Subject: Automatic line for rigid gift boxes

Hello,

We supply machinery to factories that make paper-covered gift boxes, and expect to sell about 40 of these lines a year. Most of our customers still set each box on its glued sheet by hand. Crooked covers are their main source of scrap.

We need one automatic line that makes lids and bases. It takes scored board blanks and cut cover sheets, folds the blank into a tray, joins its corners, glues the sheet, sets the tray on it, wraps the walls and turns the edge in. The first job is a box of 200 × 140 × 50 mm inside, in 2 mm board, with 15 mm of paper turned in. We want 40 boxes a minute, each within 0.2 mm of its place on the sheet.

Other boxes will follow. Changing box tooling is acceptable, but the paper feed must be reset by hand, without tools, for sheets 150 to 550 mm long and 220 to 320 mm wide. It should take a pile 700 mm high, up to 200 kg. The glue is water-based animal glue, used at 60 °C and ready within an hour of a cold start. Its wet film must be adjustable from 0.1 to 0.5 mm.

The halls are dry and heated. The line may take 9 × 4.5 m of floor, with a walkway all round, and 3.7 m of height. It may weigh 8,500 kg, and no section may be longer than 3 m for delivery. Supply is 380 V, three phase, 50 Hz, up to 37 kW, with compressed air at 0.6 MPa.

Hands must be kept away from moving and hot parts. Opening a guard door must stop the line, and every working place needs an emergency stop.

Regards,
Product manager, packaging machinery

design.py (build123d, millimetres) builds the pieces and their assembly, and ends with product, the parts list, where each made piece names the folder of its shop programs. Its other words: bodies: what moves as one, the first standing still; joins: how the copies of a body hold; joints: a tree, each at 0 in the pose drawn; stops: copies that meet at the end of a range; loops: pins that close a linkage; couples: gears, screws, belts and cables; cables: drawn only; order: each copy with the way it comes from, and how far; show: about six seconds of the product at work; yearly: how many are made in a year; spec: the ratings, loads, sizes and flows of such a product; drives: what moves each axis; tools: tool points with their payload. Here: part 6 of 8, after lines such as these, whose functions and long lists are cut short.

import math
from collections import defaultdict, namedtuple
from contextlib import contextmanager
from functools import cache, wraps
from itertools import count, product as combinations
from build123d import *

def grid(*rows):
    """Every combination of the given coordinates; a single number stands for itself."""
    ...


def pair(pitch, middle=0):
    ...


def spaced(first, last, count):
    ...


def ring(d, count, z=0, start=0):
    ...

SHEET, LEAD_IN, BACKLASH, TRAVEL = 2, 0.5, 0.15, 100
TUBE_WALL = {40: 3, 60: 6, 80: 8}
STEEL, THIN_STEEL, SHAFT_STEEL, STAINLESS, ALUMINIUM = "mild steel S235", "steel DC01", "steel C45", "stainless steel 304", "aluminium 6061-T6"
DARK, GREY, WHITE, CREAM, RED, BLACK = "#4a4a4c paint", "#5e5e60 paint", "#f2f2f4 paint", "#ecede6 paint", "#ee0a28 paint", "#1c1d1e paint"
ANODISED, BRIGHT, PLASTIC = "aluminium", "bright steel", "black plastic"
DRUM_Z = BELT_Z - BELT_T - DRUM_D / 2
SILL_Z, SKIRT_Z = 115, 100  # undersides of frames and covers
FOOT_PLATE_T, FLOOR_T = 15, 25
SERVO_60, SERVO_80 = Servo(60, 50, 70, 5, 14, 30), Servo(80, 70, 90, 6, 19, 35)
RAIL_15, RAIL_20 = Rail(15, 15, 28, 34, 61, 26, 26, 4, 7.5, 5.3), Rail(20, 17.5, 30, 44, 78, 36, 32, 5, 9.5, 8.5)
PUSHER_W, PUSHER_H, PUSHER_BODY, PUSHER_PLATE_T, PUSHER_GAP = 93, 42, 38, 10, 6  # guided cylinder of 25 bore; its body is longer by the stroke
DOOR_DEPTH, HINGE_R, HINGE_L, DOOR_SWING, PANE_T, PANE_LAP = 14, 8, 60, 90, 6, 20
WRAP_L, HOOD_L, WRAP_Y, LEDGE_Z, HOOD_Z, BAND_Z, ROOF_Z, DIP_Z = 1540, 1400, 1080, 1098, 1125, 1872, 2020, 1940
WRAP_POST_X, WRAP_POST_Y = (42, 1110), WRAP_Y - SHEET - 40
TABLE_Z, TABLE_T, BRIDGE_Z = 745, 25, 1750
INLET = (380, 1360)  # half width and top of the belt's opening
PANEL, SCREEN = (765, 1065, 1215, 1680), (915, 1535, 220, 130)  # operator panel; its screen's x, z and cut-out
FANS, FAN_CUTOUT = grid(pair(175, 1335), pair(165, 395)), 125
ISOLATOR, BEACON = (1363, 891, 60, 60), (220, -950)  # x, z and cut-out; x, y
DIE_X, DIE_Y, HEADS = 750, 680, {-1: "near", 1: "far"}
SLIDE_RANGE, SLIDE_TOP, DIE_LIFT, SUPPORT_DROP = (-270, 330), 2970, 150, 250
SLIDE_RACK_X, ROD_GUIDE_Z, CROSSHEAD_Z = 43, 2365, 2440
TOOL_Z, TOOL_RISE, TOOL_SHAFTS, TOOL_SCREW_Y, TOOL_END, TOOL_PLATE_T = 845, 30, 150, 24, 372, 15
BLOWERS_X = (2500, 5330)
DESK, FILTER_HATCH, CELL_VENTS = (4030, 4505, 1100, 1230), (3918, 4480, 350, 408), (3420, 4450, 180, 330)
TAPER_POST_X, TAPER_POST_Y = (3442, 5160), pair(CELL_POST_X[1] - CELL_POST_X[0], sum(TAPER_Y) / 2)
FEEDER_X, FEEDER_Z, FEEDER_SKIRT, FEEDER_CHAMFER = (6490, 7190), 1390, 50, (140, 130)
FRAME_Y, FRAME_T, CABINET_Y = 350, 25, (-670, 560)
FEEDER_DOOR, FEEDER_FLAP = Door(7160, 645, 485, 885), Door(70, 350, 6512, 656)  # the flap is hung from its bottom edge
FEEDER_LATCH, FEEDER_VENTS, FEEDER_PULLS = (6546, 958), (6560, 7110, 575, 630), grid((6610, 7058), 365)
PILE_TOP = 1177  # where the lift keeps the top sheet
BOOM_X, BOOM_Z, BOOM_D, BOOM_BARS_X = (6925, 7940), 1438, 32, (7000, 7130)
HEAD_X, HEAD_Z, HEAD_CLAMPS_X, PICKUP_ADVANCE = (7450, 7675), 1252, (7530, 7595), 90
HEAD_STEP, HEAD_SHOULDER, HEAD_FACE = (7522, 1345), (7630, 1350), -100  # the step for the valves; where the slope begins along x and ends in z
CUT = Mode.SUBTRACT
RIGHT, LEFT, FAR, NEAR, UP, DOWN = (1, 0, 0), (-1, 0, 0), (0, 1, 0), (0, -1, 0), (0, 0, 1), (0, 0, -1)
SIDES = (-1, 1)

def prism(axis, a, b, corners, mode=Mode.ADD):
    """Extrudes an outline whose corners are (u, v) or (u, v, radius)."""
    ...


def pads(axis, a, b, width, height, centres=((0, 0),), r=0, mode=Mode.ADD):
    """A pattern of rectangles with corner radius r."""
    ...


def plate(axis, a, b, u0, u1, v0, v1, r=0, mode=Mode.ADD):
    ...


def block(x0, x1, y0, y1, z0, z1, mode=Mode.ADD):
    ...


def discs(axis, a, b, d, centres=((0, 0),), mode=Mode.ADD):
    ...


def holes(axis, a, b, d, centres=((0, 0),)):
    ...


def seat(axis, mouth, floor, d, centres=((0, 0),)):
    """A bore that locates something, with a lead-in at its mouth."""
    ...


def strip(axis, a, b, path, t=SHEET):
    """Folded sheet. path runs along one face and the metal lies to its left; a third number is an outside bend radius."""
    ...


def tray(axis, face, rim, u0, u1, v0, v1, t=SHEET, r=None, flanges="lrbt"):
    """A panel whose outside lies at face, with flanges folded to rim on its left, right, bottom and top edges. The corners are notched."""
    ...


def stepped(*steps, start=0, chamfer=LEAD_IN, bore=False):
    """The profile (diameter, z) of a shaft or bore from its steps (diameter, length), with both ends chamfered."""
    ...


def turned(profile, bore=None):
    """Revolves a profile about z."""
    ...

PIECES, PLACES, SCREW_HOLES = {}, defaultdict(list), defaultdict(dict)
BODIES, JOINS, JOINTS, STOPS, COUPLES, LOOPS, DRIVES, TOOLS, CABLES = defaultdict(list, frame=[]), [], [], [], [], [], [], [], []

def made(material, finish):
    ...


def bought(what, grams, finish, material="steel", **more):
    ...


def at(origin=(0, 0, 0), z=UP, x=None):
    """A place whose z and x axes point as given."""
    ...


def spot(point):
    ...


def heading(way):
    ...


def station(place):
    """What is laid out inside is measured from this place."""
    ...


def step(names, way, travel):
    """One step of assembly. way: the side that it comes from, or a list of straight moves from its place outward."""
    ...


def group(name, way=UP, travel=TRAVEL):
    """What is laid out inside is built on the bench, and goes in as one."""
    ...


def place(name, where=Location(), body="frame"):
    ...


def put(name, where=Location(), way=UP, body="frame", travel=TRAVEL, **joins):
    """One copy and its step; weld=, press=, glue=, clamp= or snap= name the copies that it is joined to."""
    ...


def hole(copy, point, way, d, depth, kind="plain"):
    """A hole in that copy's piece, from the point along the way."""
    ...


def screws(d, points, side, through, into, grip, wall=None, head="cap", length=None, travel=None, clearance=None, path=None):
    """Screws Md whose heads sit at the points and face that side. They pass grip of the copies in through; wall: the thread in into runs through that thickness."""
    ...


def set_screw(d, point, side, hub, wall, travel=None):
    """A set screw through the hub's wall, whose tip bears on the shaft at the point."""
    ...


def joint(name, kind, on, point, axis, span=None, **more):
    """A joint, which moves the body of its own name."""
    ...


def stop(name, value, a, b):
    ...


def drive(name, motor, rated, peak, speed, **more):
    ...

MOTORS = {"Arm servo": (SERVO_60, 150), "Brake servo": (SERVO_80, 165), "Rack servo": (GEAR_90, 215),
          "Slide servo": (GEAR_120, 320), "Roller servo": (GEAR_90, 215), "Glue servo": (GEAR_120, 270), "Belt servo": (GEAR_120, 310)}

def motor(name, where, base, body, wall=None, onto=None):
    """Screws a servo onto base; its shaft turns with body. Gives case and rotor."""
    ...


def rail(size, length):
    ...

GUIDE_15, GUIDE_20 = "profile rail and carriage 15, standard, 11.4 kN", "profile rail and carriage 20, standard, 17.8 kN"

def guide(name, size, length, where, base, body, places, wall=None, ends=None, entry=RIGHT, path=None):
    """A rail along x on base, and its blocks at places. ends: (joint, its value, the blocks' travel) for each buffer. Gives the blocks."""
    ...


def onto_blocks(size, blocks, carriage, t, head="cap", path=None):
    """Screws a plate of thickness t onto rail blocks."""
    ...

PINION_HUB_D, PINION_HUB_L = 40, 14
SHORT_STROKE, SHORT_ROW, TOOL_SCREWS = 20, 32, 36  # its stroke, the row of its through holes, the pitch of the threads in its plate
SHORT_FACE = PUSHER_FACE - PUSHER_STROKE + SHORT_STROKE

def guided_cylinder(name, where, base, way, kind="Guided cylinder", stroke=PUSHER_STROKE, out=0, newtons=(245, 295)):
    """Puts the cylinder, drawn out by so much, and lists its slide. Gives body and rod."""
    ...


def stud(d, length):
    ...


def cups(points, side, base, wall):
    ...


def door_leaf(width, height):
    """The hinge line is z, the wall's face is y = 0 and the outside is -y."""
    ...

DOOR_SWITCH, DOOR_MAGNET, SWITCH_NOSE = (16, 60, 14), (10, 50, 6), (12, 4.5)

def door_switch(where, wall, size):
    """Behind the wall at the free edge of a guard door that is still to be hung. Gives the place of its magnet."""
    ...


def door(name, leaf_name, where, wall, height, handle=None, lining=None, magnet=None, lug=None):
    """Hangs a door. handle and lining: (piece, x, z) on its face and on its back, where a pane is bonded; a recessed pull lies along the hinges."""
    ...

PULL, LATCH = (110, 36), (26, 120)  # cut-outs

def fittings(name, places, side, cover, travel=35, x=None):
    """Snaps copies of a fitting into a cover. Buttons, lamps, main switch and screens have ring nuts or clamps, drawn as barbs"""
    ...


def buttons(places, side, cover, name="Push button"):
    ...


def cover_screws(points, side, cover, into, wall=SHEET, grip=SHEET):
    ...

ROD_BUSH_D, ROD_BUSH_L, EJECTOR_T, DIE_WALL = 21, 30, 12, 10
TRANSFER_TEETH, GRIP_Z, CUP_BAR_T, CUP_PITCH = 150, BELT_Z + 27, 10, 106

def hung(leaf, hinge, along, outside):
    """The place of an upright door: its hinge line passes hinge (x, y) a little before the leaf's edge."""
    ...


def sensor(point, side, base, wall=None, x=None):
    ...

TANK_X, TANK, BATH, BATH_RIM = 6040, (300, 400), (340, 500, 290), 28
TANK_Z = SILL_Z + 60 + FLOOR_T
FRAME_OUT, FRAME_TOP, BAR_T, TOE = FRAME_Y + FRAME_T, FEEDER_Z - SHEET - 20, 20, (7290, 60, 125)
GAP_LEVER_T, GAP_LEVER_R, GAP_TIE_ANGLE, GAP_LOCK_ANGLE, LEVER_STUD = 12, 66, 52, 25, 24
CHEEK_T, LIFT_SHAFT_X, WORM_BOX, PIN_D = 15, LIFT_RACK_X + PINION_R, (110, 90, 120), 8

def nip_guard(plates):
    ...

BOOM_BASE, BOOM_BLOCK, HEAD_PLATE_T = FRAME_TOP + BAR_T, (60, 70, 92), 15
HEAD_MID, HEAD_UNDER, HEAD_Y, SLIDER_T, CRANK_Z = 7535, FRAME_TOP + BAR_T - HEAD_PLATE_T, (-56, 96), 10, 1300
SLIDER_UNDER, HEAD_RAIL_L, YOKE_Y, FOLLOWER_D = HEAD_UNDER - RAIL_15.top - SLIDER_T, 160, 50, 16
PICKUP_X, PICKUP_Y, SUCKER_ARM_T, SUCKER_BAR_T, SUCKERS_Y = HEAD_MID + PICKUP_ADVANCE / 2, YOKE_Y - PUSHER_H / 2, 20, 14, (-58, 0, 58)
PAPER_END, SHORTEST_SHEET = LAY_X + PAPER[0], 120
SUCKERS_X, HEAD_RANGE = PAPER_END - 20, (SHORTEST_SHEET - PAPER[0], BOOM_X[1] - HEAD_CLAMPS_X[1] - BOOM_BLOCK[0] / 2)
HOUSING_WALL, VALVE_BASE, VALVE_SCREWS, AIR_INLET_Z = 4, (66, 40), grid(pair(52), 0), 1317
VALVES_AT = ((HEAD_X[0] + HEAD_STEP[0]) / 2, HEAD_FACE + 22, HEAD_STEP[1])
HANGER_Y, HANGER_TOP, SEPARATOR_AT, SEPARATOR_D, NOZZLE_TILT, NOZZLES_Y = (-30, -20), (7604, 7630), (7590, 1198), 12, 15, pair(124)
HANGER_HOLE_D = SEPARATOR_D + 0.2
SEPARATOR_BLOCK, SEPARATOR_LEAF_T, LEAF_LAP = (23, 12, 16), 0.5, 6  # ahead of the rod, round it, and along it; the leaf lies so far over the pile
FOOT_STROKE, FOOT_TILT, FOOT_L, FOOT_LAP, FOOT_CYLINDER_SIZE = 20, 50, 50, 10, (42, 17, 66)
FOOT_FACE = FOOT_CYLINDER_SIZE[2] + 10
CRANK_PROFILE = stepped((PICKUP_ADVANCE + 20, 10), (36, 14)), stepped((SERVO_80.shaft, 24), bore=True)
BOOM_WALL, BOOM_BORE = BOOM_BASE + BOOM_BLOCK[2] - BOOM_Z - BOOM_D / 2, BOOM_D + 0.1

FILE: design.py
@made(STAINLESS, "stainless steel")
def make_boom():
    with BuildPart() as p:
        discs("x", *BOOM_X, BOOM_D)
    return p.part


@made(ALUMINIUM, "#b4b6b8 paint")
def make_boom_block():
    length, width, height = BOOM_BLOCK
    with BuildPart() as p:
        prism("x", -length / 2, length / 2, [(-width / 2, 0), (width / 2, 0), (width / 2, height, 18), (-width / 2, height, 18)])
        holes("x", -length / 2, length / 2, BOOM_BORE, [(0, BOOM_Z - BOOM_BASE)])
    return p.part


@bought("ball knob 36 with a stud M8 x 10", 35, PLASTIC, "bakelite", threads=stud(8, 10))
def make_ball_knob():
    with BuildPart() as p:
        turned(stepped((8, 10), (16, 8), start=-10, chamfer=0))
        with Locations((0, 0, 21)):
            Sphere(18)
    return p.part


def star_knob(stem):
    with BuildPart() as p:
        turned([(10, -BOOM_WALL - 4), (10, 0), (18, 0), (18, stem), (60, stem + 16), (60, stem + 28), (50, stem + 32)])
        holes("z", stem, stem + 32, 22, [c[:2] for c in ring(66, 5)])
    return p.part


@bought("star knob 60 with a stud M10 x 30", 80, PLASTIC, "PA6", threads=stud(10, BOOM_WALL + 4))
def make_boom_lock_knob():
    return star_knob(40)


@bought("aluminium star knob 60 with a stud M10 x 30", 150, "#d5d6d8 paint", "aluminium", threads=stud(10, BOOM_WALL + 4))
def make_head_lock_knob():
    return star_knob(45)


@bought("tapered clamping handle 34 x 160 with a stud M10 x 30", 220, "#d5d6d8 paint", "aluminium", threads=stud(10, BOOM_WALL + 4))
def make_head_lock_handle():
    with BuildPart() as p:
        turned([(10, -BOOM_WALL - 4), (10, 0), (40, 0), (40, 60), (24, 85), (18, 152), (12, 160)])
    return p.part


def boom_knob(d):
    with BuildPart() as p:
        turned([(12, -16), (12, 0), (BOOM_D + 6, 0), (d, 14), (d, d - 22), (0.7 * d, d - 10)])
        holes("z", 4, d, 12, [c[:2] for c in ring(d + 6, 8)])
    return p.part


@bought("fluted knob 72 with a stud M12 x 16", 170, "#d8112a plastic", "PA6", threads=stud(12, 16))
def make_boom_knob():
    return boom_knob(72)


@bought("fluted knob 50 with a stud M12 x 16", 80, "#e08a7c plastic", "PA6", threads=stud(12, 16))
def make_boom_tail_knob():
    return boom_knob(50)


HEAD_PLATE_X = (HEAD_MID - HEAD_RAIL_L / 2, HEAD_SHOULDER[0])
PILE_SENSOR_AT = (HEAD_PLATE_X[0] + 12, HEAD_Y[1] - SLIDER_T, HEAD_Z + 20)  # it looks down on the top sheet


@made(ALUMINIUM, "#b4b6b8 paint")
def make_head_plate():
    with BuildPart() as p:
        plate("z", HEAD_UNDER, BOOM_BASE, *HEAD_PLATE_X, *HEAD_Y, 3)
    return p.part


@made(ALUMINIUM, "#b4b6b8 paint")
def make_head_back():
    with BuildPart() as p:
        plate("y", HEAD_Y[1] - SLIDER_T, HEAD_Y[1], *HEAD_PLATE_X, HEAD_Z - 2, HEAD_UNDER, 4)
        seat("y", HEAD_Y[1], HEAD_Y[1] - SLIDER_T, SERVO_80.pilot, [(HEAD_MID, CRANK_Z)])
    return p.part


@made("PA12", "#b9babb paint")
def make_head_cover():
    """A shell, open below: a bay on the near side with a step for the valves, and a sloping cap over the rear end."""
    (x0, x1), (step_x, step_z), (slope_x, slope_z), wall = HEAD_X, HEAD_STEP, HEAD_SHOULDER, HOUSING_WALL
    with BuildPart() as p:
        prism("y", HEAD_FACE, HEAD_Y[1], [(x0, HEAD_Z, 6), (x1, HEAD_Z, 6), (x1, slope_z, 16), (slope_x + 8, BOOM_BASE, 16), (step_x, BOOM_BASE, 6), (step_x, step_z), (x0, step_z, 4)])
        fillet(p.faces().sort_by(Axis.Y)[0].edges(), 2.5)
        block(x0, slope_x, *HEAD_Y, HEAD_Z, BOOM_BASE, CUT)
        prism("y", HEAD_FACE + wall, HEAD_Y[1] - wall, [(x0 + wall, HEAD_Z), (x1 - wall, HEAD_Z), (x1 - wall, slope_z - 2, 12), (slope_x + 12, HEAD_UNDER, 6), (step_x + wall, HEAD_UNDER),
                                                       (step_x + wall, step_z - wall), (x0 + wall, step_z - wall)], CUT)
        plate("y", HEAD_FACE - 4, HEAD_FACE, step_x + 14, slope_x - 12, HEAD_Z + 40, HEAD_UNDER - 4, 10)  # the raised face
        prism("y", HEAD_FACE - 3, HEAD_FACE, [(x0 + 6, HEAD_Z + 4, 3), (slope_x, HEAD_Z + 4, 3), (slope_x - 16, HEAD_Z + 30, 3), (x0 + 6, HEAD_Z + 30, 3)])  # the plinth
        prism("y", HEAD_FACE - 3, HEAD_FACE, [(slope_x - 4, HEAD_UNDER, 2), (x1 - 18, slope_z - 12, 8), (x1 - 18, HEAD_Z + 8, 2), (x1 - 10, HEAD_Z + 8, 2), (x1 - 10, slope_z - 8, 12), (slope_x + 2, HEAD_UNDER + 5, 2)])  # the rib
        pads("z", step_z - wall, step_z, 38, 26, [VALVES_AT[:2]], 6, CUT)  # for the tubes
        holes("x", x0, x0 + wall, 10, [(VALVES_AT[1], AIR_INLET_Z)])
        pads("y", HEAD_FACE, HEAD_FACE + 1.5, step_x - x0 - 14, 4, grid(VALVES_AT[0], (step_z - 27, step_z - 13)), 1.5, CUT)
    return p.part


HOSE_COUPLING = (-13, 0, 135)


@bought("four solenoid valves on one base, 24 V 8 W, with a coupling for a 30 hose and push-in ports below", 520, PLASTIC, "PA6-GF30")
def make_head_valves():
    length, width = VALVE_BASE
    x, y, top = HOSE_COUPLING
    with BuildPart() as p:
        pads("z", 0, 14, length, width, r=3)
        pads("z", 14, 52, 11, width - 4, grid((14, 27), 0), 2)
        pads("z", 14, 48, 36, width, [(x, y)], 5)
        for z0, z1, d in ((48, 62, 30), (62, 100, 42), (100, 112, 33), (112, top, 38)):
            discs("z", z0, z1, d, [(x, y)])
    return p.part


@bought(GUIDE_15, 230, "ground steel")
def make_head_rail():
    return rail(RAIL_15, HEAD_RAIL_L)


@made(ALUMINIUM, ANODISED)
def make_pickup_slider():
    with BuildPart() as p:
        plate("z", 0, SLIDER_T, -30, 30, HANGER_Y[1] + 1, YOKE_Y, 3)
    return p.part


@made(STEEL, "blackened steel")
def make_pickup_yoke():
    reach = PICKUP_ADVANCE / 2 + FOLLOWER_D / 2 + 1
    with BuildPart() as p:
        plate("y", 0, 8, -30, 30, CRANK_Z - reach - 7, CRANK_Z + reach + 8, 6)
        pads("y", 0, 8, FOLLOWER_D + 0.2, 2 * reach, [(0, CRANK_Z)], FOLLOWER_D / 2 - 1, CUT)
    return p.part


@made(SHAFT_STEEL, "blackened steel")
def make_pickup_crank():
    with BuildPart() as p:
        turned(*CRANK_PROFILE)
    return p.part


@bought("needle cam follower 16, stud M6", 19, BRIGHT, "bearing steel", threads=stud(6, 9))
def make_cam_follower():
    with BuildPart() as p:
        turned(stepped((6, 9), (FOLLOWER_D, 10), start=-9))
    return p.part


@made(ALUMINIUM, ANODISED)
def make_sucker_arm():
    with BuildPart() as p:
        plate("z", -SUCKER_ARM_T, 0, SUCKERS_X - PICKUP_X - 10, 24, -13, 13, 5)
    return p.part


@made("brass C360", "brass")
def make_sucker_bar():
    with BuildPart() as p:
        pads("z", -SUCKER_BAR_T, 0, 20, 2 * SUCKERS_Y[-1] + 24, r=6)
    return p.part


@made(ALUMINIUM, "#b4b6b8 paint")
def make_separator_hanger():
    (x0, x1), (x, z), r = HANGER_TOP, SEPARATOR_AT, SEPARATOR_BLOCK[1]
    with BuildPart() as p:
        prism("y", *HANGER_Y, [(x0, HEAD_UNDER), (x0, 1320, 20), (x - 22, 1255, 15), (x - r, z + 25, 20), (x - r, z - r, 5), (x + r, z - r, 5), (x + r, z + 30, 20), (x1, 1285, 20), (x1, HEAD_UNDER)])
        holes("y", *HANGER_Y, HANGER_HOLE_D, [SEPARATOR_AT])
    return p.part


@made(STAINLESS, "stainless steel")
def make_separator_rod():
    with BuildPart() as p:
        discs("z", *pair(2 * NOZZLES_Y[1] + SEPARATOR_BLOCK[2] + 6), SEPARATOR_D)
    return p.part


@made("brass C360", "brass")
def make_separator_block():
    ahead, r, width = SEPARATOR_BLOCK
    with BuildPart() as p:
        plate("y", *pair(width), -ahead, r, -r, r, 3)
        holes("y", *pair(width), SEPARATOR_D + 0.1)
    return p.part


NOZZLE_INLET = (0, 11, 8)


@bought("blow nozzle 30 with a push-in inlet 4, stud M6", 16, "brass", "brass", threads=stud(6, 7))
def make_blow_nozzle():
    with BuildPart() as p:
        turned([(6, -7), (6, 0), (12, 0), (12, 15), (8, 18), (5, 30)])
        discs("y", 0, NOZZLE_INLET[1], 8, [NOZZLE_INLET[::2]])
        holes("z", 6, 30, 2.5)
    return p.part


@made("stainless spring steel 301", "stainless steel")
def make_separator_leaf():
    with BuildPart() as p:
        plate("z", -SEPARATOR_LEAF_T, 0, PAPER_END - LEAF_LAP - SEPARATOR_AT[0], -6, *pair(SEPARATOR_BLOCK[2]), 3)
    return p.part


FOOT_CYLINDER, FOOT_RODS = "twin rod air cylinder 10 x 20 with reed switches, 94 N at 0.6 MPa", grid(pair(20), 0)


@bought(FOOT_CYLINDER, 120, "#b9a877 anodised", "aluminium")
def make_foot_cylinder():
    width, thickness, length = FOOT_CYLINDER_SIZE
    with BuildPart() as p:
        pads("z", 0, length, width, thickness, r=1.5)
        holes("z", 8, length, 6.1, FOOT_RODS)
        holes("z", 8, 16 + FOOT_STROKE, 10.1, FOOT_RODS)
    return p.part

@bought(FOOT_CYLINDER, 50, BRIGHT)
def make_foot_cylinder_rod():
    width, thickness, _ = FOOT_CYLINDER_SIZE
    with BuildPart() as p:
        pads("z", FOOT_FACE - 8, FOOT_FACE, width, thickness - 1, r=1.5)
        discs("z", 8, FOOT_FACE - 8, 6, FOOT_RODS)
        discs("z", 8, 16, 10, FOOT_RODS)
    return p.part


@made("brass C360", "brass")
def make_presser_foot():
    """Its sole lies level once the cylinder is tilted."""
    sin, cos = math.sin(math.radians(FOOT_TILT)), math.cos(math.radians(FOOT_TILT))
    with BuildPart() as p:
        prism("y", -4, 4, [(-20, 0), (20, 0), (20, 3), (7, 3, 3.5), (4, FOOT_L - 14, 10), (3 * cos, FOOT_L - 3 * sin, 1), (0, FOOT_L), (-14 * sin, FOOT_L - 14 * cos, 2), (-7, 3, 3.5), (-20, 3)])
    return p.part


def boom_block(x, base, t, turn=180):
    block_ = put("Boom block", Location((x, 0, BOOM_BASE), (0, 0, turn)), body=base.body, travel=20)
    screws(8, grid(x, pair(50), BOOM_BASE - t), DOWN, base, block_, t)
    return block_


def lock_on_boom(block_, knob):
    point = (block_.place.position.X, 0, BOOM_BASE + BOOM_BLOCK[2])
    hole(block_, point, DOWN, 10, BOOM_WALL + 5, "through")
    return put(knob, Pos(Vector(point) + Vector(0, 0, 4)), body=block_.body, travel=BOOM_WALL + 5)


def separator(head):
    """Presser foot, leaf and nozzles on one hanger. Gives the hanger and the foot's cylinder."""
    (x, z), (ahead, r, _), (_, thickness, _) = SEPARATOR_AT, SEPARATOR_BLOCK, FOOT_CYLINDER_SIZE
    hanger = put("Separator hanger", body=head)
    along = Vector(LEFT).rotate(Axis.Y, -FOOT_TILT)
    tip = Vector(PAPER_END - FOOT_LAP, HANGER_Y[0] - thickness / 2, PILE_TOP)
    with station(at(tip - along * (FOOT_FACE + FOOT_STROKE + FOOT_L), tuple(along), tuple(along.rotate(Axis.Y, 90)))):
        with group("presser foot", NEAR, 20):
            case, rod = guided_cylinder("presser foot", Location(), hanger, UP, "Foot cylinder", FOOT_STROKE, newtons=(78, 94))
            foot = put("Presser foot", Pos(0, 0, FOOT_FACE), body=rod.body, travel=10)
            screws(3, grid(pair(32), 0, FOOT_FACE + 3), UP, foot, rod, 3, 8)
        screws(4, grid(0, -thickness / 2, (20, 50)), NEAR, case, hanger, thickness, HANGER_Y[1] - HANGER_Y[0], "sunk")
    put("Separator rod", at((x, 0, z), FAR), FAR, head, 110)
    set_screw(4, (x + SEPARATOR_D / 2, sum(HANGER_Y) / 2, z), RIGHT, hanger, r - SEPARATOR_D / 2)
    with station(Pos(x, 0, z)):
        with group("separator leaf", FAR, 90):
            holder = put("Separator block", body=head)
            leaf = put("Separator leaf", Pos(0, 0, -r), DOWN, head, 10)
            screws(3, grid(-13, pair(10), -r - SEPARATOR_LEAF_T), DOWN, leaf, holder, SEPARATOR_LEAF_T)
        set_screw(4, (SEPARATOR_D / 2, 0, 0), RIGHT, holder, r - SEPARATOR_D / 2)
        for y in NOZZLES_Y:
            with station(Location((0, y, 0), (0, -NOZZLE_TILT, 0))):
                with group("nozzle", (0, math.copysign(1, y), 0), 25):
                    holder = put("Separator block", body=head)
                    hole(holder, (-ahead, 0, 0), RIGHT, 6, 8.5, "blind")
                    put("Blow nozzle", at((-ahead, 0, 0), LEFT, NEAR), LEFT, head, 10)
                set_screw(4, (SEPARATOR_D / 2, 0, 0), RIGHT, holder, r - SEPARATOR_D / 2)
    return hanger, case


def pickup(top):
    name = "pickup advance"
    rider, = guide("Head rail", RAIL_15, HEAD_RAIL_L, at((HEAD_PLATE_X[0], 0, HEAD_UNDER), DOWN), top, name, [PICKUP_X - HEAD_PLATE_X[0]], HEAD_PLATE_T, entry=LEFT, path=[(0, 0, 30), (0, -200, 0)])
    slider = put("Pickup slider", Pos(PICKUP_X, 0, SLIDER_UNDER), DOWN, name, 20)
    onto_blocks(RAIL_15, [rider], slider, SLIDER_T, path=[(0, 0, 20), (-200, 0, 0)])
    yoke = put("Pickup yoke", Pos(PICKUP_X, YOKE_Y, 0), FAR, name, 20)
    screws(5, grid(pair(42, PICKUP_X), YOKE_Y + 8, SLIDER_UNDER + SLIDER_T / 2), FAR, yoke, slider, 8, head="sunk")
    with group("suckers", LEFT):
        case, rod = guided_cylinder("pickup lift", at((PICKUP_X, PICKUP_Y, SLIDER_UNDER - 6), DOWN), slider, UP, "Short cylinder", SHORT_STROKE, SHORT_STROKE)
        under = SLIDER_UNDER - 6 - SHORT_FACE - SHORT_STROKE - SUCKER_ARM_T
        arm = put("Sucker arm", Pos(PICKUP_X, PICKUP_Y, under + SUCKER_ARM_T), DOWN, rod.body, 10)
        screws(5, grid(pair(TOOL_SCREWS, PICKUP_X), PICKUP_Y, under), DOWN, arm, rod, SUCKER_ARM_T, PUSHER_PLATE_T, length=25)
        bar = put("Sucker bar", Pos(SUCKERS_X, 0, under), DOWN, rod.body, 10)
        screws(5, grid(SUCKERS_X, pair(14, PICKUP_Y), under - SUCKER_BAR_T), DOWN, bar, arm, SUCKER_BAR_T, SUCKER_ARM_T)
        cups(grid(SUCKERS_X, SUCKERS_Y, under - SUCKER_BAR_T), DOWN, bar, SUCKER_BAR_T)
    screws(5, grid(pair(38, PICKUP_X), YOKE_Y + 8, (SLIDER_UNDER - 26, SLIDER_UNDER - 56)), FAR, yoke, case, 8, head="sunk")
    TOOLS.append({"on": bar.name, "at": spot((SUCKERS_X, 0, under - SUCKER_BAR_T)), "payload_kg": 0.16})
    joint(name, "slide", top.body, (PICKUP_X, 0, HEAD_UNDER), RIGHT)
    return case


def suction_head(frame):
    """Gives the crank's servo and the head's two cylinders."""
    head, crank = "head setting", "pickup crank"
    holders = [boom_block(x, bar, BAR_T) for x, bar in zip(BOOM_BARS_X, frame.bars[1:])]
    nip_guard(frame.plates)
    boom = put("Boom", Pos(0, 0, BOOM_Z), RIGHT, travel=300)
    lock_on_boom(holders[0], "Boom lock knob")
    set_screw(6, (BOOM_BARS_X[1] + BOOM_BLOCK[0] / 3, 0, BOOM_Z + BOOM_D / 2), UP, holders[1], BOOM_WALL)
    x = HEAD_CLAMPS_X[0] + HEAD_RANGE[0] - (BOOM_BLOCK[0] + PIN_D) / 2
    hole(boom, (x, -BOOM_D / 2, BOOM_Z), FAR, PIN_D, BOOM_D)
    pin = put("Cross pin", at((x, -PINION_HUB_D / 2, BOOM_Z), FAR), NEAR, travel=PINION_HUB_D, press=boom)  # stops the head where its cups still clear the nip guard
    with group("suction head", RIGHT, 520):
        top = put("Head plate", body=head)
        with group("separator", [(0, 0, -2), (120, 0, 0)]):
            hanger, foot = separator(head)
        screws(4, grid(pair(14, sum(HANGER_TOP) / 2), sum(HANGER_Y) / 2, BOOM_BASE), UP, top, hanger, HEAD_PLATE_T, head="sunk")
        clamps = [boom_block(x, top, HEAD_PLATE_T, turn) for x, turn in zip(HEAD_CLAMPS_X, (180, 0))]
        lift = pickup(top)
        with group("crank drive", FAR, 30):
            back = put("Head back", body=head)
            servo = motor("Brake servo", at((HEAD_MID, HEAD_Y[1], CRANK_Z), NEAR, UP), back, crank, SLIDER_T)
            with station(at((HEAD_MID, HEAD_Y[1] - SERVO_80.reach, CRANK_Z), FAR, RIGHT)):
                disc = put("Pickup crank", way=DOWN, body=crank, travel=30)
                set_screw(6, (SERVO_80.shaft / 2, 0, 17), RIGHT, disc, 8.5)
                hole(disc, (PICKUP_ADVANCE / 2, 0, 0), UP, 6, 10, "through")
                put("Cam follower", at((PICKUP_ADVANCE / 2, 0, 0), DOWN), DOWN, crank, 12)
                LOOPS.append({"between": ["pickup advance", crank], "type": "slot", "at": spot((PICKUP_ADVANCE / 2, 0, -7)), "axis": heading(UP), "along": heading(FAR)})
            sensor(PILE_SENSOR_AT, NEAR, back, SLIDER_T)
        screws(5, grid(pair(130, HEAD_MID), HEAD_Y[1] - SLIDER_T / 2, BOOM_BASE), UP, top, back, HEAD_PLATE_T)
        with group("head cover", RIGHT, 240):
            cover = put("Head cover", body=head)
            with station(Pos(*VALVES_AT)):
                screws(4, [(*c, -HOUSING_WALL) for c in VALVE_SCREWS], DOWN, cover, put("Head valves", body=head, travel=20), HOUSING_WALL)
        screws(5, grid((HEAD_STEP[0] + 24, HEAD_SHOULDER[0] - 46), HEAD_FACE, HEAD_UNDER + 6.5), NEAR, cover, top, HEAD_Y[0] - HEAD_FACE, length=50)
    locks = [lock_on_boom(block_, knob) for block_, knob in zip(clamps, ("Head lock handle", "Head lock knob"))]
    x, side = HEAD_CLAMPS_X[1], -BOOM_BLOCK[1] / 2
    hole(clamps[1], (x + 14, side, BOOM_Z), FAR, 8, -side - BOOM_D / 2 + 3, "through")
    put("Clamping lever", at((x + 14, -BOOM_D / 2 - LEVER_STUD, BOOM_Z), NEAR), NEAR, head, LEVER_STUD + 2)
    hole(clamps[1], (x - 18, side, BOOM_Z + 16), FAR, 8, 12, "blind")
    put("Ball knob", at((x - 18, side, BOOM_Z + 16), NEAR), NEAR, head, 12)  # the grip by which the head is slid
    for x, way, knob in zip(BOOM_X, (LEFT, RIGHT), ("Boom tail knob", "Boom knob")):
        hole(boom, (x, 0, BOOM_Z), -Vector(way), 12, 19, "blind")
        end = put(knob, at((x, 0, BOOM_Z), way), way, travel=20)
    joint(head, "slide", "frame", (HEAD_CLAMPS_X[0], 0, BOOM_Z), RIGHT, HEAD_RANGE, holds_by=[locks[1].name, boom.name])
    stop(head, HEAD_RANGE[0], clamps[0], pin)
    stop(head, HEAD_RANGE[1], clamps[1], end)
    joint(crank, "hinge", head, (HEAD_MID, HEAD_Y[1], CRANK_Z), FAR)
    drive(crank, servo, 2.4, 7.2, 1080)
    return servo[0], lift, foot


# ---------------------------------------------------------------- Feeder: cabinets

CABINET_LINE = [(FEEDER_X[1], FEEDER_SKIRT), (FEEDER_X[1], FEEDER_Z), (FEEDER_X[0] + FEEDER_CHAMFER[0], FEEDER_Z, 12), (FEEDER_X[0], FEEDER_Z - FEEDER_CHAMFER[1], 12), (FEEDER_X[0], FEEDER_SKIRT)]
SIDE_PULL, FEEDER_KEYS = (-535, 600), grid(470, spaced(880, 1200, 6))
FEEDER_FANS = grid(SIDE_PULL[0], (320, 740))  # in the left end, toward vacuum pump and drives


@made(THIN_STEEL, CREAM)
def make_near_cabinet():
    with BuildPart() as p:
        strip("y", CABINET_Y[0] + SHEET, -FRAME_OUT, CABINET_LINE)
        pads("x", FEEDER_X[1] - SHEET, FEEDER_X[1], *PULL[::-1], [SIDE_PULL], 2, CUT)
        pads("x", FEEDER_X[0], FEEDER_X[0] + SHEET, FAN_CUTOUT, FAN_CUTOUT, FEEDER_FANS, 2, CUT)
    return p.part


@made(THIN_STEEL, CREAM)
def make_far_cabinet():
    with BuildPart() as p:
        strip("y", FRAME_OUT, CABINET_Y[1] - SHEET, CABINET_LINE)
    return p.part


def cabinet_face(y):
    prism("y", y - SHEET / 2, y + SHEET / 2, [(*c, 4)[:3] for c in CABINET_LINE])


@made(THIN_STEEL, CREAM)
def make_near_cabinet_face():
    y, leaf, flap = CABINET_Y[0], FEEDER_DOOR, FEEDER_FLAP
    left, right, top = leaf.start - leaf.width + 20, leaf.start - 20, leaf.z + leaf.height - 20
    with BuildPart() as p:
        cabinet_face(y + SHEET / 2)
        prism("y", y, y + SHEET, [(left, leaf.z + 20, 10), (right, leaf.z + 20, 10), (right, top, 10), (left + 115, top, 10), (left, top - 107, 10)], CUT)
        plate("y", y, y + SHEET, flap.z + 28, flap.z + flap.height - 28, SILL_Z + 100, flap.start + flap.width - 20, 10, CUT)
    return p.part


@made(THIN_STEEL, CREAM)
def make_far_cabinet_face():
    with BuildPart() as p:
        cabinet_face(CABINET_Y[1] - SHEET / 2)
    return p.part


def on_feeder_door(x, z):
    return FEEDER_DOOR.start + HINGE_R - x, FEEDER_DOOR.z + FEEDER_DOOR.height - z


@made(THIN_STEEL, CREAM)
def make_feeder_door():
    (_, width, _, height), (cut_x, cut_z) = FEEDER_DOOR, (FEEDER_CHAMFER[0] - 16, FEEDER_CHAMFER[1] - 15)
    edge, r = HINGE_R + width, 2 * SHEET
    with BuildPart() as p:
        tray("y", -DOOR_DEPTH, 0, HINGE_R, edge - r, r, height, flanges="lt")
        prism("y", -DOOR_DEPTH, 0, [(edge - cut_x, r), (edge, r), (edge, cut_z + r)], CUT)
        strip("z", cut_z + r, height - r, [(edge - 30, -DOOR_DEPTH), (edge, -DOOR_DEPTH), (edge, 0)])
        strip("x", HINGE_R + r, edge - cut_x, [(0, 0), (-DOOR_DEPTH, 0), (-DOOR_DEPTH, 30)][::-1])
        pads("y", -DOOR_DEPTH, 0, *LATCH, [on_feeder_door(*FEEDER_LATCH)], 2, CUT)
        holes("y", -DOOR_DEPTH, 0, 9, [on_feeder_door(*c) for c in grid(spaced(*FEEDER_VENTS[:2], 21), spaced(*FEEDER_VENTS[2:], 3))])
    return p.part


@made(THIN_STEEL, CREAM)
def make_feeder_flap():
    start, width, left, height = FEEDER_FLAP
    with BuildPart() as p:
        door_leaf(width, height)
        pads("y", -DOOR_DEPTH, 0, *PULL[::-1], [(HINGE_R + z - start, left + height - x) for x, z in FEEDER_PULLS], 2, CUT)
    return p.part


def feeder_cabinets(frame):
    shells, faces = {}, {}
    for s, name in zip(SIDES, ("Near cabinet", "Far cabinet")):
        with group("cabinet", (0, s, 0), 320):
            shells[s] = put(name)
            faces[s] = put(name + " face", way=(0, s, 0), weld=shells[s])
        for bar in frame.bars[::2]:
            cover_screws([(bar.place.position.X, s * (FRAME_OUT + 28), FEEDER_Z)], UP, shells[s], bar, BAR_T)
        cover_screws(grid(FEEDER_X[1], s * (FRAME_OUT + 80), SILL_Z + 40), RIGHT, shells[s], frame.outriggers[s][1], TUBE_WALL[80])
    y = CABINET_Y[0]
    where = hung(FEEDER_DOOR, (FEEDER_DOOR.start, y), LEFT, NEAR)
    door("feeder door", "Feeder door", where, faces[-1], FEEDER_DOOR.height, handle=("Door handle", *on_feeder_door(*FEEDER_LATCH)), magnet=door_switch(where, faces[-1], FEEDER_DOOR))
    flap = door("feeder flap", "Feeder flap", at((FEEDER_FLAP.z + FEEDER_FLAP.height, y, FEEDER_FLAP.start - HINGE_R), LEFT, UP), faces[-1], FEEDER_FLAP.height)
    fittings("Recessed pull", [(x, y - DOOR_DEPTH, z) for x, z in FEEDER_PULLS], NEAR, flap)
    fittings("Recessed pull", [(FEEDER_X[1], *SIDE_PULL)], RIGHT, shells[-1], x=UP)
    fittings("Filter fan", [(FEEDER_X[0], *c) for c in FEEDER_FANS], LEFT, shells[-1], 45)
    return buttons([(FEEDER_X[1], *c) for c in FEEDER_KEYS], RIGHT, shells[1]) + buttons([(FEEDER_X[1], FEEDER_KEYS[0][0], 1265)], RIGHT, shells[1], "Stop button")


# ---------------------------------------------------------------- Controls
# A unit stands on z = 0, with its width along x and its terminals at both ends of y.

CONTROLS = {"Servo drive": (60, 170, 170), "Valve island": (170, 80, 70), "Air unit": (150, 200, 80), "Arm controller": (360, 280, 200), "Vision computer": (260, 220, 110), "Vacuum pump": (200, 150, 190),
            "Branch breakers": (440, 90, 90), "Motor starters": (110, 120, 100),
            "Circuit breaker": (72, 90, 75), "Contactor": (54, 90, 110), "Safety relay": (45, 100, 115), "Power supply": (110, 125, 150), "Line controller": (160, 100, 85)}
PANEL_T, DIN_RAIL, DIN_RAIL_L, BOARD, BOARD_HOLES, STANDOFF_H = 3, (35, 7.5), 860, (120, 80, 1.6), grid(pair(110), pair(70)), 10
CHANNELS, CHANNEL_PITCH, FIRST_CHANNEL, POLE_PITCH, TERMINAL_Y, BOARD_INLET = 8, 11.5, -43, 5.08, 32, (-54, 8)  # the valve board's terminals
DRIVE_PLATE_X, DRIVES_Z, DRIVES_Y, DRIVE_PITCH, SLOT_Z, DIN_Z = WRAP_POST_X[1] + 40, 920, 440, 70, 777, 560
AIR_Y, TAPER_PLATE_X = 880, TAPER_POST_X[0] + 40
DIN_ROW = ("Circuit breaker", "Contactor", "Contactor", "Safety relay", "Power supply", "Line controller", "Contactor", "Contactor", "Contactor", "Contactor")


def control_case(name):
    width, height, depth = CONTROLS[name]
    pads("z", 0, 3, width, height + 32, r=3)
    pads("z", 3, depth, width, height, r=3)
    pads("z", depth - 2, depth, width - 20, 4, grid(0, spaced(*pair(height / 3), 4)), mode=CUT)


def din_case(name):
    (width, height, depth), (rail_w, rail_h) = CONTROLS[name], DIN_RAIL
    hook = [(rail_w / 2 + 0.1, rail_h), (rail_w / 2 + 0.1, rail_h - 1), (rail_w / 2 - 0.5, rail_h - 1), (rail_w / 2 + 0.1, 3), (rail_w / 2 + 3, 3), (rail_w / 2 + 3, rail_h)]
    half = hook + [(height / 2, rail_h), (height / 2, depth - 18), (22, depth - 18), (22, depth)]
    prism("x", -width / 2, width / 2, half + [(-u, v) for u, v in half[::-1]])


@bought("servo drive 380 V, 25 A peak, with brake output and safe torque off, EtherCAT", 1700, "#2a2c30 plastic", "ABS V0")
def make_servo_drive():
    with BuildPart() as p:
        control_case("Servo drive")
    return p.part


@bought("valve island, 8 valves 24 V 1.5 W, with two vacuum ejectors, 0.7 MPa", 1300, ANODISED, "aluminium")
def make_valve_island():
    with BuildPart() as p:
        control_case("Valve island")
    return p.part


@bought("air filter, regulator and dump valve 24 V 2 W, inlet G1/2", 1900, ANODISED, "aluminium")
def make_air_unit():
    with BuildPart() as p:
        control_case("Air unit")
    return p.part


@bought("controller for four servo axes, 380 V 2.5 kW, with brake output and safe torque off", 11000, "#c8cacc paint", "aluminium")
def make_arm_controller():
    with BuildPart() as p:
        control_case("Arm controller")
    return p.part


@bought("fanless vision computer, 24 V 60 W, two camera ports, light outputs", 3800, "#2a2c30 paint", "aluminium")
def make_vision_computer():
    with BuildPart() as p:
        control_case("Vision computer")
    return p.part


@bought("dry vane vacuum pump 380 V 550 W, 16 m3/h, on rubber mounts", 14000, "#6d7a85 paint", "cast iron")
def make_vacuum_pump():
    with BuildPart() as p:
        control_case("Vacuum pump")
    return p.part


@bought("distribution block, eight three-pole breakers C6 to C32 and a residual current breaker type B", 3900, "#d9d9d6 plastic", "PA6 V0")
def make_branch_breakers():
    with BuildPart() as p:
        control_case("Branch breakers")
    return p.part


@bought("reversing and direct motor starter, 380 V 0.75 kW each, with overload relays, coils 24 V", 1100, "#4b4f55 plastic", "PA6 V0")
def make_motor_starters():
    with BuildPart() as p:
        control_case("Motor starters")
    return p.part


@bought("circuit breaker 80 A, 4 poles, for a 35 rail", 480, "#d9d9d6 plastic", "PA6 V0")
def make_circuit_breaker():
    with BuildPart() as p:
        din_case("Circuit breaker")
    return p.part


@bought("contactor 65 A, 3 poles, coil 24 V 5 W, with overload relay, for a 35 rail", 620, "#4b4f55 plastic", "PA6 V0")
def make_contactor():
    with BuildPart() as p:
        din_case("Contactor")
    return p.part


@bought("safety relay, two channels, manual reset, 24 V 3 W, for a 35 rail", 330, "#e3c01c plastic", "PA6 V0")
def make_safety_relay():
    with BuildPart() as p:
        din_case("Safety relay")
    return p.part


@bought("power supply 380 V to 24 V 40 A, for a 35 rail", 2400, ANODISED, "aluminium")
def make_power_supply():
    with BuildPart() as p:
        din_case("Power supply")
    return p.part


@bought("motion PLC, 32 axes on EtherCAT, 32 inputs, 32 outputs, 24 V 15 W, for a 35 rail", 800, "#2a2c30 plastic", "ABS V0")
def make_line_controller():
    with BuildPart() as p:
        din_case("Line controller")
    return p.part


@bought("top hat rail 35 x 7.5 x 860, EN 60715", 310, "zinc steel")
def make_top_hat_rail():
    width, height = DIN_RAIL
    half = [(13.5, 0), (13.5, height - 1), (width / 2, height - 1), (width / 2, height), (12.5, height), (12.5, 1)]
    with BuildPart() as p:
        prism("x", 0, DIN_RAIL_L, half + [(-u, v) for u, v in half[::-1]])
    return p.part


@made("FR4", "#1d6b3a plastic")
def make_valve_board():
    with BuildPart() as p:
        pads("z", 0, BOARD[2], *BOARD[:2])
    return p.part


@bought("standoff 7 x 10, M3 male and female", 3, "brass", "brass", threads=stud(3, PANEL_T))
def make_board_spacer():
    with BuildPart() as p:
        turned(stepped((3, PANEL_T), (7, STANDOFF_H), start=-PANEL_T, chamfer=0))
    return p.part


@made("galvanised steel DX51D", "zinc steel")
def make_drive_plate():
    with BuildPart() as p:
        plate("x", 0, PANEL_T, 10 - WRAP_Y, WRAP_Y - 10, 215, 1080, 6)
        pads("x", 0, PANEL_T, 170, 50, grid([s * y for s in SIDES for y in (DRIVES_Y + DRIVE_PITCH / 2, AIR_Y)], SLOT_Z) + grid(pair(2 * AIR_Y), 300), 12, CUT)
    return p.part


@made("galvanised steel DX51D", "zinc steel")
def make_taper_drive_plate():
    with BuildPart() as p:
        plate("x", 0, PANEL_T, TAPER_POST_Y[0] - 20, TAPER_POST_Y[1] + 20, 330, 900, 6)
    return p.part


@bought("CEE plug 125 A, 5 poles, 380 V", 1500, "#c0281e plastic", "PA6")
def make_supply_plug():
    with BuildPart() as p:
        turned([(50, 0), (96, 70), (96, 180), (130, 190), (130, 215), (82, 215), (82, 280)])
    return p.part


def control(name, point, side, base, wall, x=None):
    with station(at(point, side, x)):
        unit = put(name, travel=30)
        screws(5, grid(0, pair(CONTROLS[name][1] + 16), 3), UP, unit, base, 3, wall, "button", travel=CONTROLS[name][2])
    return unit


def valve_board(point, side, base, wall):
    with station(at(point, side)):
        spacers = [place("Board spacer", Pos(x, y, 0)) for x, y in BOARD_HOLES]
        step([s.name for s in spacers], UP, 20)
        board = put("Valve board", Pos(0, 0, STANDOFF_H), travel=20)
        for spacer, (x, y) in zip(spacers, BOARD_HOLES):
            hole(base, (x, y, 0), DOWN, 3, wall or PANEL_T + 2, "through" if wall else "blind")
            screws(3, [(x, y, STANDOFF_H + BOARD[2])], UP, board, spacer, BOARD[2])
    return board


Panel = namedtuple("Panel", "drives boards valves row")


def wrapper_panel(posts):
    """Its drives are listed for each head: side presser, end presser, transfer, slide, die; then the belt's."""
    x = DRIVE_PLATE_X + PANEL_T
    with group("drive plate", RIGHT, 420):
        base = put("Drive plate", Pos(DRIVE_PLATE_X, 0, 0))
        drives = {s: [control("Servo drive", (x, s * (DRIVES_Y + k * DRIVE_PITCH), DRIVES_Z), RIGHT, base, PANEL_T) for k in range(5)] for s in SIDES}
        drives[0] = [control("Servo drive", (x, DRIVES_Y - 3 * DRIVE_PITCH, DRIVES_Z), RIGHT, base, PANEL_T)]
        boards = {s: valve_board((x, s * (AIR_Y - 140), DIN_Z + 30), RIGHT, base, PANEL_T) for s in SIDES}
        valves = {s: control("Valve island", (x, s * AIR_Y, 440), RIGHT, base, PANEL_T) for s in SIDES}
        valves[0] = control("Air unit", (x, 540, 480), RIGHT, base, PANEL_T)
        control("Branch breakers", (x, -400, 390), RIGHT, base, PANEL_T)
        y, row = -650, []
        track = put("Top hat rail", at((x, y, DIN_Z), RIGHT), RIGHT, travel=10)
        screws(5, grid(x + 1, spaced(y + 30, y + DIN_RAIL_L - 30, 3), DIN_Z), RIGHT, track, base, 1, PANEL_T, "button")
        for name in DIN_ROW:
            width = CONTROLS[name][0] + 14
            row.append(put(name, at((x, y + width / 2, DIN_Z), RIGHT), RIGHT, travel=20, snap=track))
            y += width
    for s in SIDES:
        screws(8, grid(x, s * WRAP_POST_Y, (300, 1040)), RIGHT, base, posts[WRAP_POST_X[1], s], PANEL_T, TUBE_WALL[80])
    return Panel(drives, boards, valves, row)


def small_panel(point, side, base, wall):
    """Three drives, a valve island and its board, to the right of the point."""
    where = at(point, side)
    on = lambda u, v: tuple((where * Pos(u, v, 0)).position)
    return Panel([control("Servo drive", on(k * DRIVE_PITCH, 0), side, base, wall) for k in range(3)], valve_board(on(300, 70), side, base, wall), control("Valve island", on(300, -100), side, base, wall), None)


def taper_panel(frame):
    with group("taper drives", [(40, 0, 0), (0, -1400, 0)]):
        base = put("Taper drive plate", Pos(TAPER_PLATE_X, 0, 0))
        panel = small_panel((TAPER_PLATE_X + PANEL_T, 2050, 650), RIGHT, base, PANEL_T)
    for y in TAPER_POST_Y:
        screws(8, grid(TAPER_PLATE_X + PANEL_T, y, (380, 850)), RIGHT, base, frame.posts[TAPER_POST_X[0], y], PANEL_T, TUBE_WALL[80])
    return panel


# ---------------------------------------------------------------- Cables and hoses

Port = namedtuple("Port", "body point way")
RUBBER, SIGNAL, AIR, EARTH = "black rubber", "#6b6d70 rubber", "#1f5fd0 plastic", "#8db52a rubber"
LEADS = {"Touch screen": -30, "Monitor": -40, "Push button": -28, "Stop button": -28, "Filter fan": -34, "Main switch": -70, "Signal tower": -12, "Stem lamp": -12, "Guided cylinder": 0, "Short cylinder": 0, "Supply plug": 0}
# A cable is drawn as its sheath, with all its cores inside. Edge trim in the cable ways, cable ties and the motors' plugs are left off


def port(copy, point=None, way=DOWN, end=1, shift=0):
    """Where a lead leaves a unit: at a point of its own, or at its plug; end and shift choose among a control unit's terminals."""
    if point is None and copy.piece in MOTORS:
        size, length = MOTORS[copy.piece]
        point, way = (0, size.flange / 2 + 12, 39 - length), FAR
    elif point is None and copy.piece in CONTROLS:
        _, height, depth = CONTROLS[copy.piece]
        point, way = (shift, end * height / 2, depth - 35), (0, end, 0)
    start = (copy.place * Pos(*(point or (shift, 0, LEADS[copy.piece])))).position
    return Port(copy.body, start, (copy.place * Pos(*way)).position - copy.place.position)


def to(x=None, y=None, z=None):
    return x, y, z


def cable(d, finish, start, *via):
    """From port to port by way of to(...) corners, which are rounded. A body's name among them starts a free loop, and what follows moves with that body."""
    *via, end = via
    runs, through = [(start.body, [start.point, start.point + start.way * 4 * d])], []
    here = runs[0][1][-1]
    for item in via:
        if isinstance(item, str):
            runs.append((item, []))
        else:
            runs[-1][1].append(here := Vector(*(old if new is None else new for old, new in zip(here, item))))
    runs[-1][1].extend([end.point + end.way * 4 * d, end.point])
    for body, points in runs:
        points = [p for p, last in zip(points, [None] + points) if last is None or (p - last).length > 1]
        legs = [b - a for a, b in zip(points, points[1:])]
        marks = [(points[0], legs[0])]
        for k, (corner, before, after) in enumerate(zip(points[1:], legs, legs[1:])):
            reach = min(5 * d, before.length * (0.9 if k == 0 else 0.48), after.length * (0.9 if k == len(legs) - 2 else 0.48))
            if before.get_angle(after) > 1:
                marks += [(corner - before.normalized() * reach, before), (corner + after.normalized() * reach, after)]
        through += [[body, [round(c, 1) for c in point], [round(c, 3) for c in way.normalized()]] for point, way in marks + [(points[-1], legs[-1])]]
    CABLES.append({"d": d, "finish": finish, "through": through})


EARTH_SCREWS = {"wrapper": (WRAP_L - WRAP_POST_X[0], -840, SILL_Z + 80), "outfeed": (BLOWERS_X[0] - 95, 200, TANK_Z), "cell": (3680, 260, SILL_Z + 80 + FLOOR_T),
                "infeed": (TANK_X - 20, -282, TANK_Z), "taper": (3620, 1980, SILL_Z + 80 + FLOOR_T), "feeder": (6600, -600, SILL_Z + 80 + FLOOR_T)}


def earth_screw(module, base, wall=FLOOR_T):
    screws(6, [EARTH_SCREWS[module]], UP, [], base, 0, wall)


def earth(module, lead, *via):
    """A protective conductor from a supply terminal to that module's earth screw; its ring lug is left off"""
    x, y, z = EARTH_SCREWS[module]
    cable(6, EARTH, lead, *via, to(x, y), Port("frame", Vector(x, y, z + 6), Vector(UP)))


def chain(d, finish, units, **terminal):
    """Links each unit to the next."""
    for a, b in zip(units, units[1:]):
        cable(d, finish, port(a, **terminal), port(b, **terminal))


TRUNK_Z, TRUNK_X, LOFT_Z = 255, 1440, 1840  # the run through the bases, the riser in the cabinet, the run under the wrapper's roof
HOSE_ARCH = (7065, 58, 1560, 365)  # over the feeder: x and y of its root, z where it springs, and its rise


def board_lead(board, end):
    """The end of a harness: inputs and supply above the board, valves below it."""
    return port(board, (0, end * (TERMINAL_Y + 44), BOARD[2] + 5), (0, end, 0))


def wire_board(board):
    """Two-core leads fan out from the harnesses to the terminals."""
    z, (x, y) = BOARD[2] + 5, BOARD_INLET
    for end in SIDES:
        harness = board_lead(board, end)
        fan = harness._replace(way=-harness.way)
        for k in range(CHANNELS):
            cable(4, SIGNAL, fan, port(board, (FIRST_CHANNEL + k * CHANNEL_PITCH + POLE_PITCH / 2, end * (TERMINAL_Y + 4), z), (0, end, 0)))
    cable(4, SIGNAL, fan, tuple((board.place * Pos(x - 20, TERMINAL_Y + 28, z)).position), port(board, (x - 4, y - POLE_PITCH / 2, z), LEFT))


def branch(shift, end):
    return port(PLACES["Branch breakers"][0], end=end, shift=shift)


def door_lead(switch):
    return port(switch, (0, 0, DOOR_SWITCH[2]), UP)


def wire_doors(relay):
    """The guard doors' switches lie in series with the stop buttons; the doors before live gear have an earth strap."""
    *switches, hatch_switch, cell_switch, glue_switch, feeder_switch = PLACES["Door switch"]
    for k, lead in enumerate(map(door_lead, switches)):
        x, y, _ = lead.point + lead.way * 20
        cable(4, SIGNAL, port(relay, shift=6 * k - 15), to(x=1345), to(z=LOFT_Z + 40), to(y=math.copysign(900, y)), to(x=x), to(y=y), lead)
    lead = door_lead(hatch_switch)
    cable(4, SIGNAL, port(relay, shift=9), to(x=1345), to(z=1060), to(y=-INLET[0] - 30), to(z=lead.point.Z), to(x=lead.point.X - 16), lead)
    lead = door_lead(glue_switch)
    cable(4, SIGNAL, *trunk(port(relay, end=-1, shift=18), 228), to(x=5640), to(z=900), to(x=lead.point.X), to(y=lead.point.Y + 16), lead)
    lead = door_lead(feeder_switch)
    cable(4, SIGNAL, *trunk(port(relay, end=-1, shift=22), 104, 1), to(x=5660), to(z=880), to(x=6400), to(z=400), to(x=6676), to(z=270), to(y=lead.point.Y + 16), to(z=lead.point.Z), lead)
    lead = door_lead(cell_switch)
    cable(4, SIGNAL, *trunk(port(relay, end=-1, shift=12), 216), to(x=DESK[0] - 22), to(y=lead.point.Y + 16), to(z=lead.point.Z), lead)
    for leaf in PLACES["Cabinet door"] + PLACES["Feeder door"]:
        cable(4, EARTH, port(leaf, (HINGE_R + 60, SHEET - DOOR_DEPTH, 200), FAR), "frame", port(leaf, (HINGE_R + 8, SHEET, 260), FAR)._replace(body="frame"))

def wire_head(s, panel, head, way):
    support, (end_servo, end_blades), (side_servo, side_blades), (transfer_servo, grip), (slide_servo, die_servo) = head
    drives, valves, slide = panel.drives[s], panel.valves[s], die_servo.body
    cable(10, RUBBER, port(drives[0], end=-1), to(z=SLOT_Z), to(x=1100), to(y=s * 30), to(x=port(side_servo).point.X), port(side_servo))
    cable(10, RUBBER, port(drives[1], end=-1), to(z=SLOT_Z), to(x=port(end_servo).point.X), port(end_servo))
    loop_x = port(transfer_servo).point.X + s * 110
    cable(10, RUBBER, port(drives[2]), to(z=LOFT_Z), to(y=s * 940), to(x=loop_x), to(y=s * 300), to(z=1700), transfer_servo.body, to(y=s * 100, z=1560), to(z=port(transfer_servo).point.Z), port(transfer_servo))
    cable(12, RUBBER, port(drives[3]), to(z=LOFT_Z - 20), to(y=s * 140), to(x=port(slide_servo).point.X + 110), to(z=1700), port(slide_servo))
    lead, y = port(die_servo), s * (DIE_Y - 65)
    if s < 0:
        run = [to(x=1045), to(z=1700), slide, to(way[-1][0] - 16, y, 1790), *way[::-1], to(z=CROSSHEAD_Z - 30), to(x=DIE_X + 55), to(y=lead.point.Y + 40), to(x=DIE_X + 16), to(z=lead.point.Z)]
    else:
        run = [to(y=y + 130), to(x=560), to(y=y), to(z=1700), slide, to(DIE_X - 56, y, 1790), to(z=2340), to(y=way[0][1]), to(*way[0][:2], CROSSHEAD_Z - 30), *way, to(z=CROSSHEAD_Z - 30), to(DIE_X + 58, y), to(z=2780), to(DIE_X + 20, lead.point.Y - 40, 2830), to(z=lead.point.Z)]
    cable(10, RUBBER, port(drives[4]), to(z=LOFT_Z + 60), to(y=y), *run, lead)
    ejector = next(c for c in PLACES["Ejector"] if c.body == slide)
    cable(6, AIR, port(valves, shift=-75 * s), to(x=1350), to(z=LOFT_Z + 60), to(y=s * (DIE_Y + 100)), to(x=DIE_X + 150), to(z=1750), slide, to(DIE_X, s * (DIE_Y + 36), 1600), port(ejector, (0, 36, EJECTOR_T), UP))
    for k, cylinder in enumerate(end_blades + side_blades):
        lead = port(cylinder)
        riser = lead.point + lead.way * 90 + lead.way.cross(Vector(UP)) * 140
        cable(6, AIR, port(valves, shift=-20 + 10 * k), to(z=SLOT_Z - 12), to(x=riser.X), to(y=riser.Y), to(z=TOOL_Z + 60), cylinder.body, lead)
    cable(6, AIR, port(valves, end=-1), to(z=300), to(x=DIE_X + 120), to(y=s * DIE_Y), to(z=TABLE_Z - SUPPORT_DROP), port(support, (28, 0, TABLE_T - SUPPORT_DROP), RIGHT))
    lead = port(grip, (0, PUSHER_H / 2, 20), FAR) if port(grip, (0, 0, 0), FAR).way.Z > 0 else port(grip, (0, -PUSHER_H / 2, 20), NEAR)
    cable(6, AIR, port(valves, shift=-60 * s), to(x=1365), to(z=LOFT_Z + 20), to(y=s * 960), to(x=lead.point.X - s * 20), to(y=s * 300), to(z=1680), grip.body, lead)
    bar = next(c for c in PLACES["Cup bar"] if c.body.startswith(HEADS[s]))
    for x in pair(CUP_PITCH):
        cup = port(bar, (x, 0, 0))
        cable(4, AIR, port(valves, shift=-52 * s), to(x=1365), to(z=LOFT_Z + 20), to(y=s * 960), to(x=lead.point.X - s * 30), to(y=s * 300), to(z=1680), bar.body, tuple(cup.point + cup.way * 16 + Vector(0, 0, 60)), cup)
    cable(8, SIGNAL, board_lead(panel.boards[s], -1), to(x=1240), port(valves, shift=-45 * s))
    cable(8, SIGNAL, port(panel.row[5], shift=20 * s), to(z=730), to(y=s * (AIR_Y - 140)), board_lead(panel.boards[s], 1))
    cable(8, AIR, port(panel.valves[0], end=-1, shift=20 * s), to(x=1300), to(z=345), to(y=s * (AIR_Y - 50)), port(valves, end=-1, shift=-50 * s))
    chain(6, RUBBER, drives, shift=20)


def wire_wrapper(panel, heads, ways, belt_servo, keys):
    breaker, first, second, relay, supply, plc, *_ = panel.row
    switch, plug = PLACES["Main switch"][0], put("Supply plug", at((2300, 700, 65), RIGHT), UP)
    cable(28, RUBBER, port(plug), to(x=1700), to(y=0, z=TRUNK_Z), to(x=TRUNK_X + 30), to(y=-760), to(z=ISOLATOR[1] - 20), port(switch, shift=12))
    cable(18, RUBBER, port(switch, shift=-15), to(y=-820), to(x=TRUNK_X - 50), to(z=700), to(y=port(breaker).point.Y), port(breaker))
    chain(12, RUBBER, [breaker, first, second], end=-1)
    cable(12, RUBBER, port(breaker, end=-1, shift=-20), branch(-200, 1))
    cable(12, RUBBER, port(second, end=-1, shift=-15), branch(-80, 1))
    cable(6, RUBBER, branch(60, 1), port(supply, end=-1, shift=-10))
    earth("wrapper", port(switch, shift=24), to(y=EARTH_SCREWS["wrapper"][1]), to(x=EARTH_SCREWS["wrapper"][0]))
    chain(6, SIGNAL, [first, second, relay, supply, plc], end=-1, shift=15)
    chain(5, SIGNAL, panel.row[5:])  # the motor contactors' coils
    lead = port(panel.valves[0], shift=45)
    cable(4, SIGNAL, port(relay, shift=16), to(z=690), to(y=lead.point.Y), to(x=lead.point.X), lead)  # the dump valve's coil
    chain(8, RUBBER, panel.row[6:], end=-1)
    cable(8, RUBBER, branch(200, 1), to(y=port(panel.row[6], end=-1, shift=-15).point.Y), port(panel.row[6], end=-1, shift=-15))
    for k, drive_ in enumerate((panel.drives[-1][0], panel.drives[0][0], panel.drives[1][0])):
        lead = port(drive_, end=-1, shift=20)
        cable(10, RUBBER, branch(100 + 30 * k, 1), to(x=1340 + 12 * k), to(z=710), to(y=lead.point.Y), to(z=lead.point.Z - 50), lead)
        cable(5, SIGNAL, port(plc, shift=12 * k - 70), to(z=745), to(y=lead.point.Y - 40), to(x=lead.point.X), port(drive_, end=-1, shift=-20))
    for s in SIDES:
        wire_head(s, panel, heads[s], ways[s])
    lead = port(belt_servo)
    cable(14, RUBBER, port(panel.drives[0][0], end=-1), to(z=SLOT_Z + 10), to(y=DRIVES_Y + 35), to(x=400), to(z=1020), to(y=lead.point.Y), to(x=lead.point.X), lead)
    inside = 140 - WRAP_Y
    cable(8, SIGNAL, port(plc, shift=60), to(x=TRUNK_X - 95), to(y=inside), to(z=SCREEN[1]), to(x=SCREEN[0]), port(PLACES["Touch screen"][0]))
    cable(8, SIGNAL, port(relay), to(x=TRUNK_X - 110), to(y=inside - 15), to(z=1300), to(x=1015), port(keys[6]))
    chain(5, SIGNAL, keys[:7])
    cable(5, SIGNAL, port(keys[6], shift=6), to(x=1060), to(z=800), port(keys[7]))
    lead = port(keys[8])
    cable(4, SIGNAL, port(relay, shift=-21), to(x=1358), to(z=LOFT_Z + 50), to(y=-920), to(x=100), to(y=lead.point.Y), to(z=lead.point.Z), lead)  # the outlet's stop button
    cable(5, SIGNAL, port(PLACES["Touch screen"][0], shift=-60), to(y=BEACON[1]), to(z=1930), to(x=BEACON[0]), port(PLACES["Signal tower"][0]))
    fans = PLACES["Filter fan"]
    cable(5, SIGNAL, port(supply, end=-1, shift=-30), to(x=fans[2].place.position.X), to(y=-1000), port(fans[2]))
    chain(5, SIGNAL, [fans[k] for k in (2, 3, 1, 0)])
    cable(6, SIGNAL, port(relay, end=-1, shift=-10), to(x=TRUNK_X), to(y=-25), to(z=TRUNK_Z), to(x=1640), to(y=-370), to(z=DRUM_Z), port(PLACES["Stop box"][0], (-35, 0, 28), LEFT))
    cable(12, AIR, Port("frame", Vector(1900, 900, 6), Vector(LEFT)), to(x=1650), to(y=215, z=TRUNK_Z + 25), to(x=TRUNK_X), to(z=660), to(y=540), port(panel.valves[0]))  # shop air


def trunk(start, lane, layer=0):
    """The first corners of a cable that leaves the wrapper's cabinet for the line."""
    return start, to(x=TRUNK_X), to(y=lane), to(z=TRUNK_Z + 25 * layer)
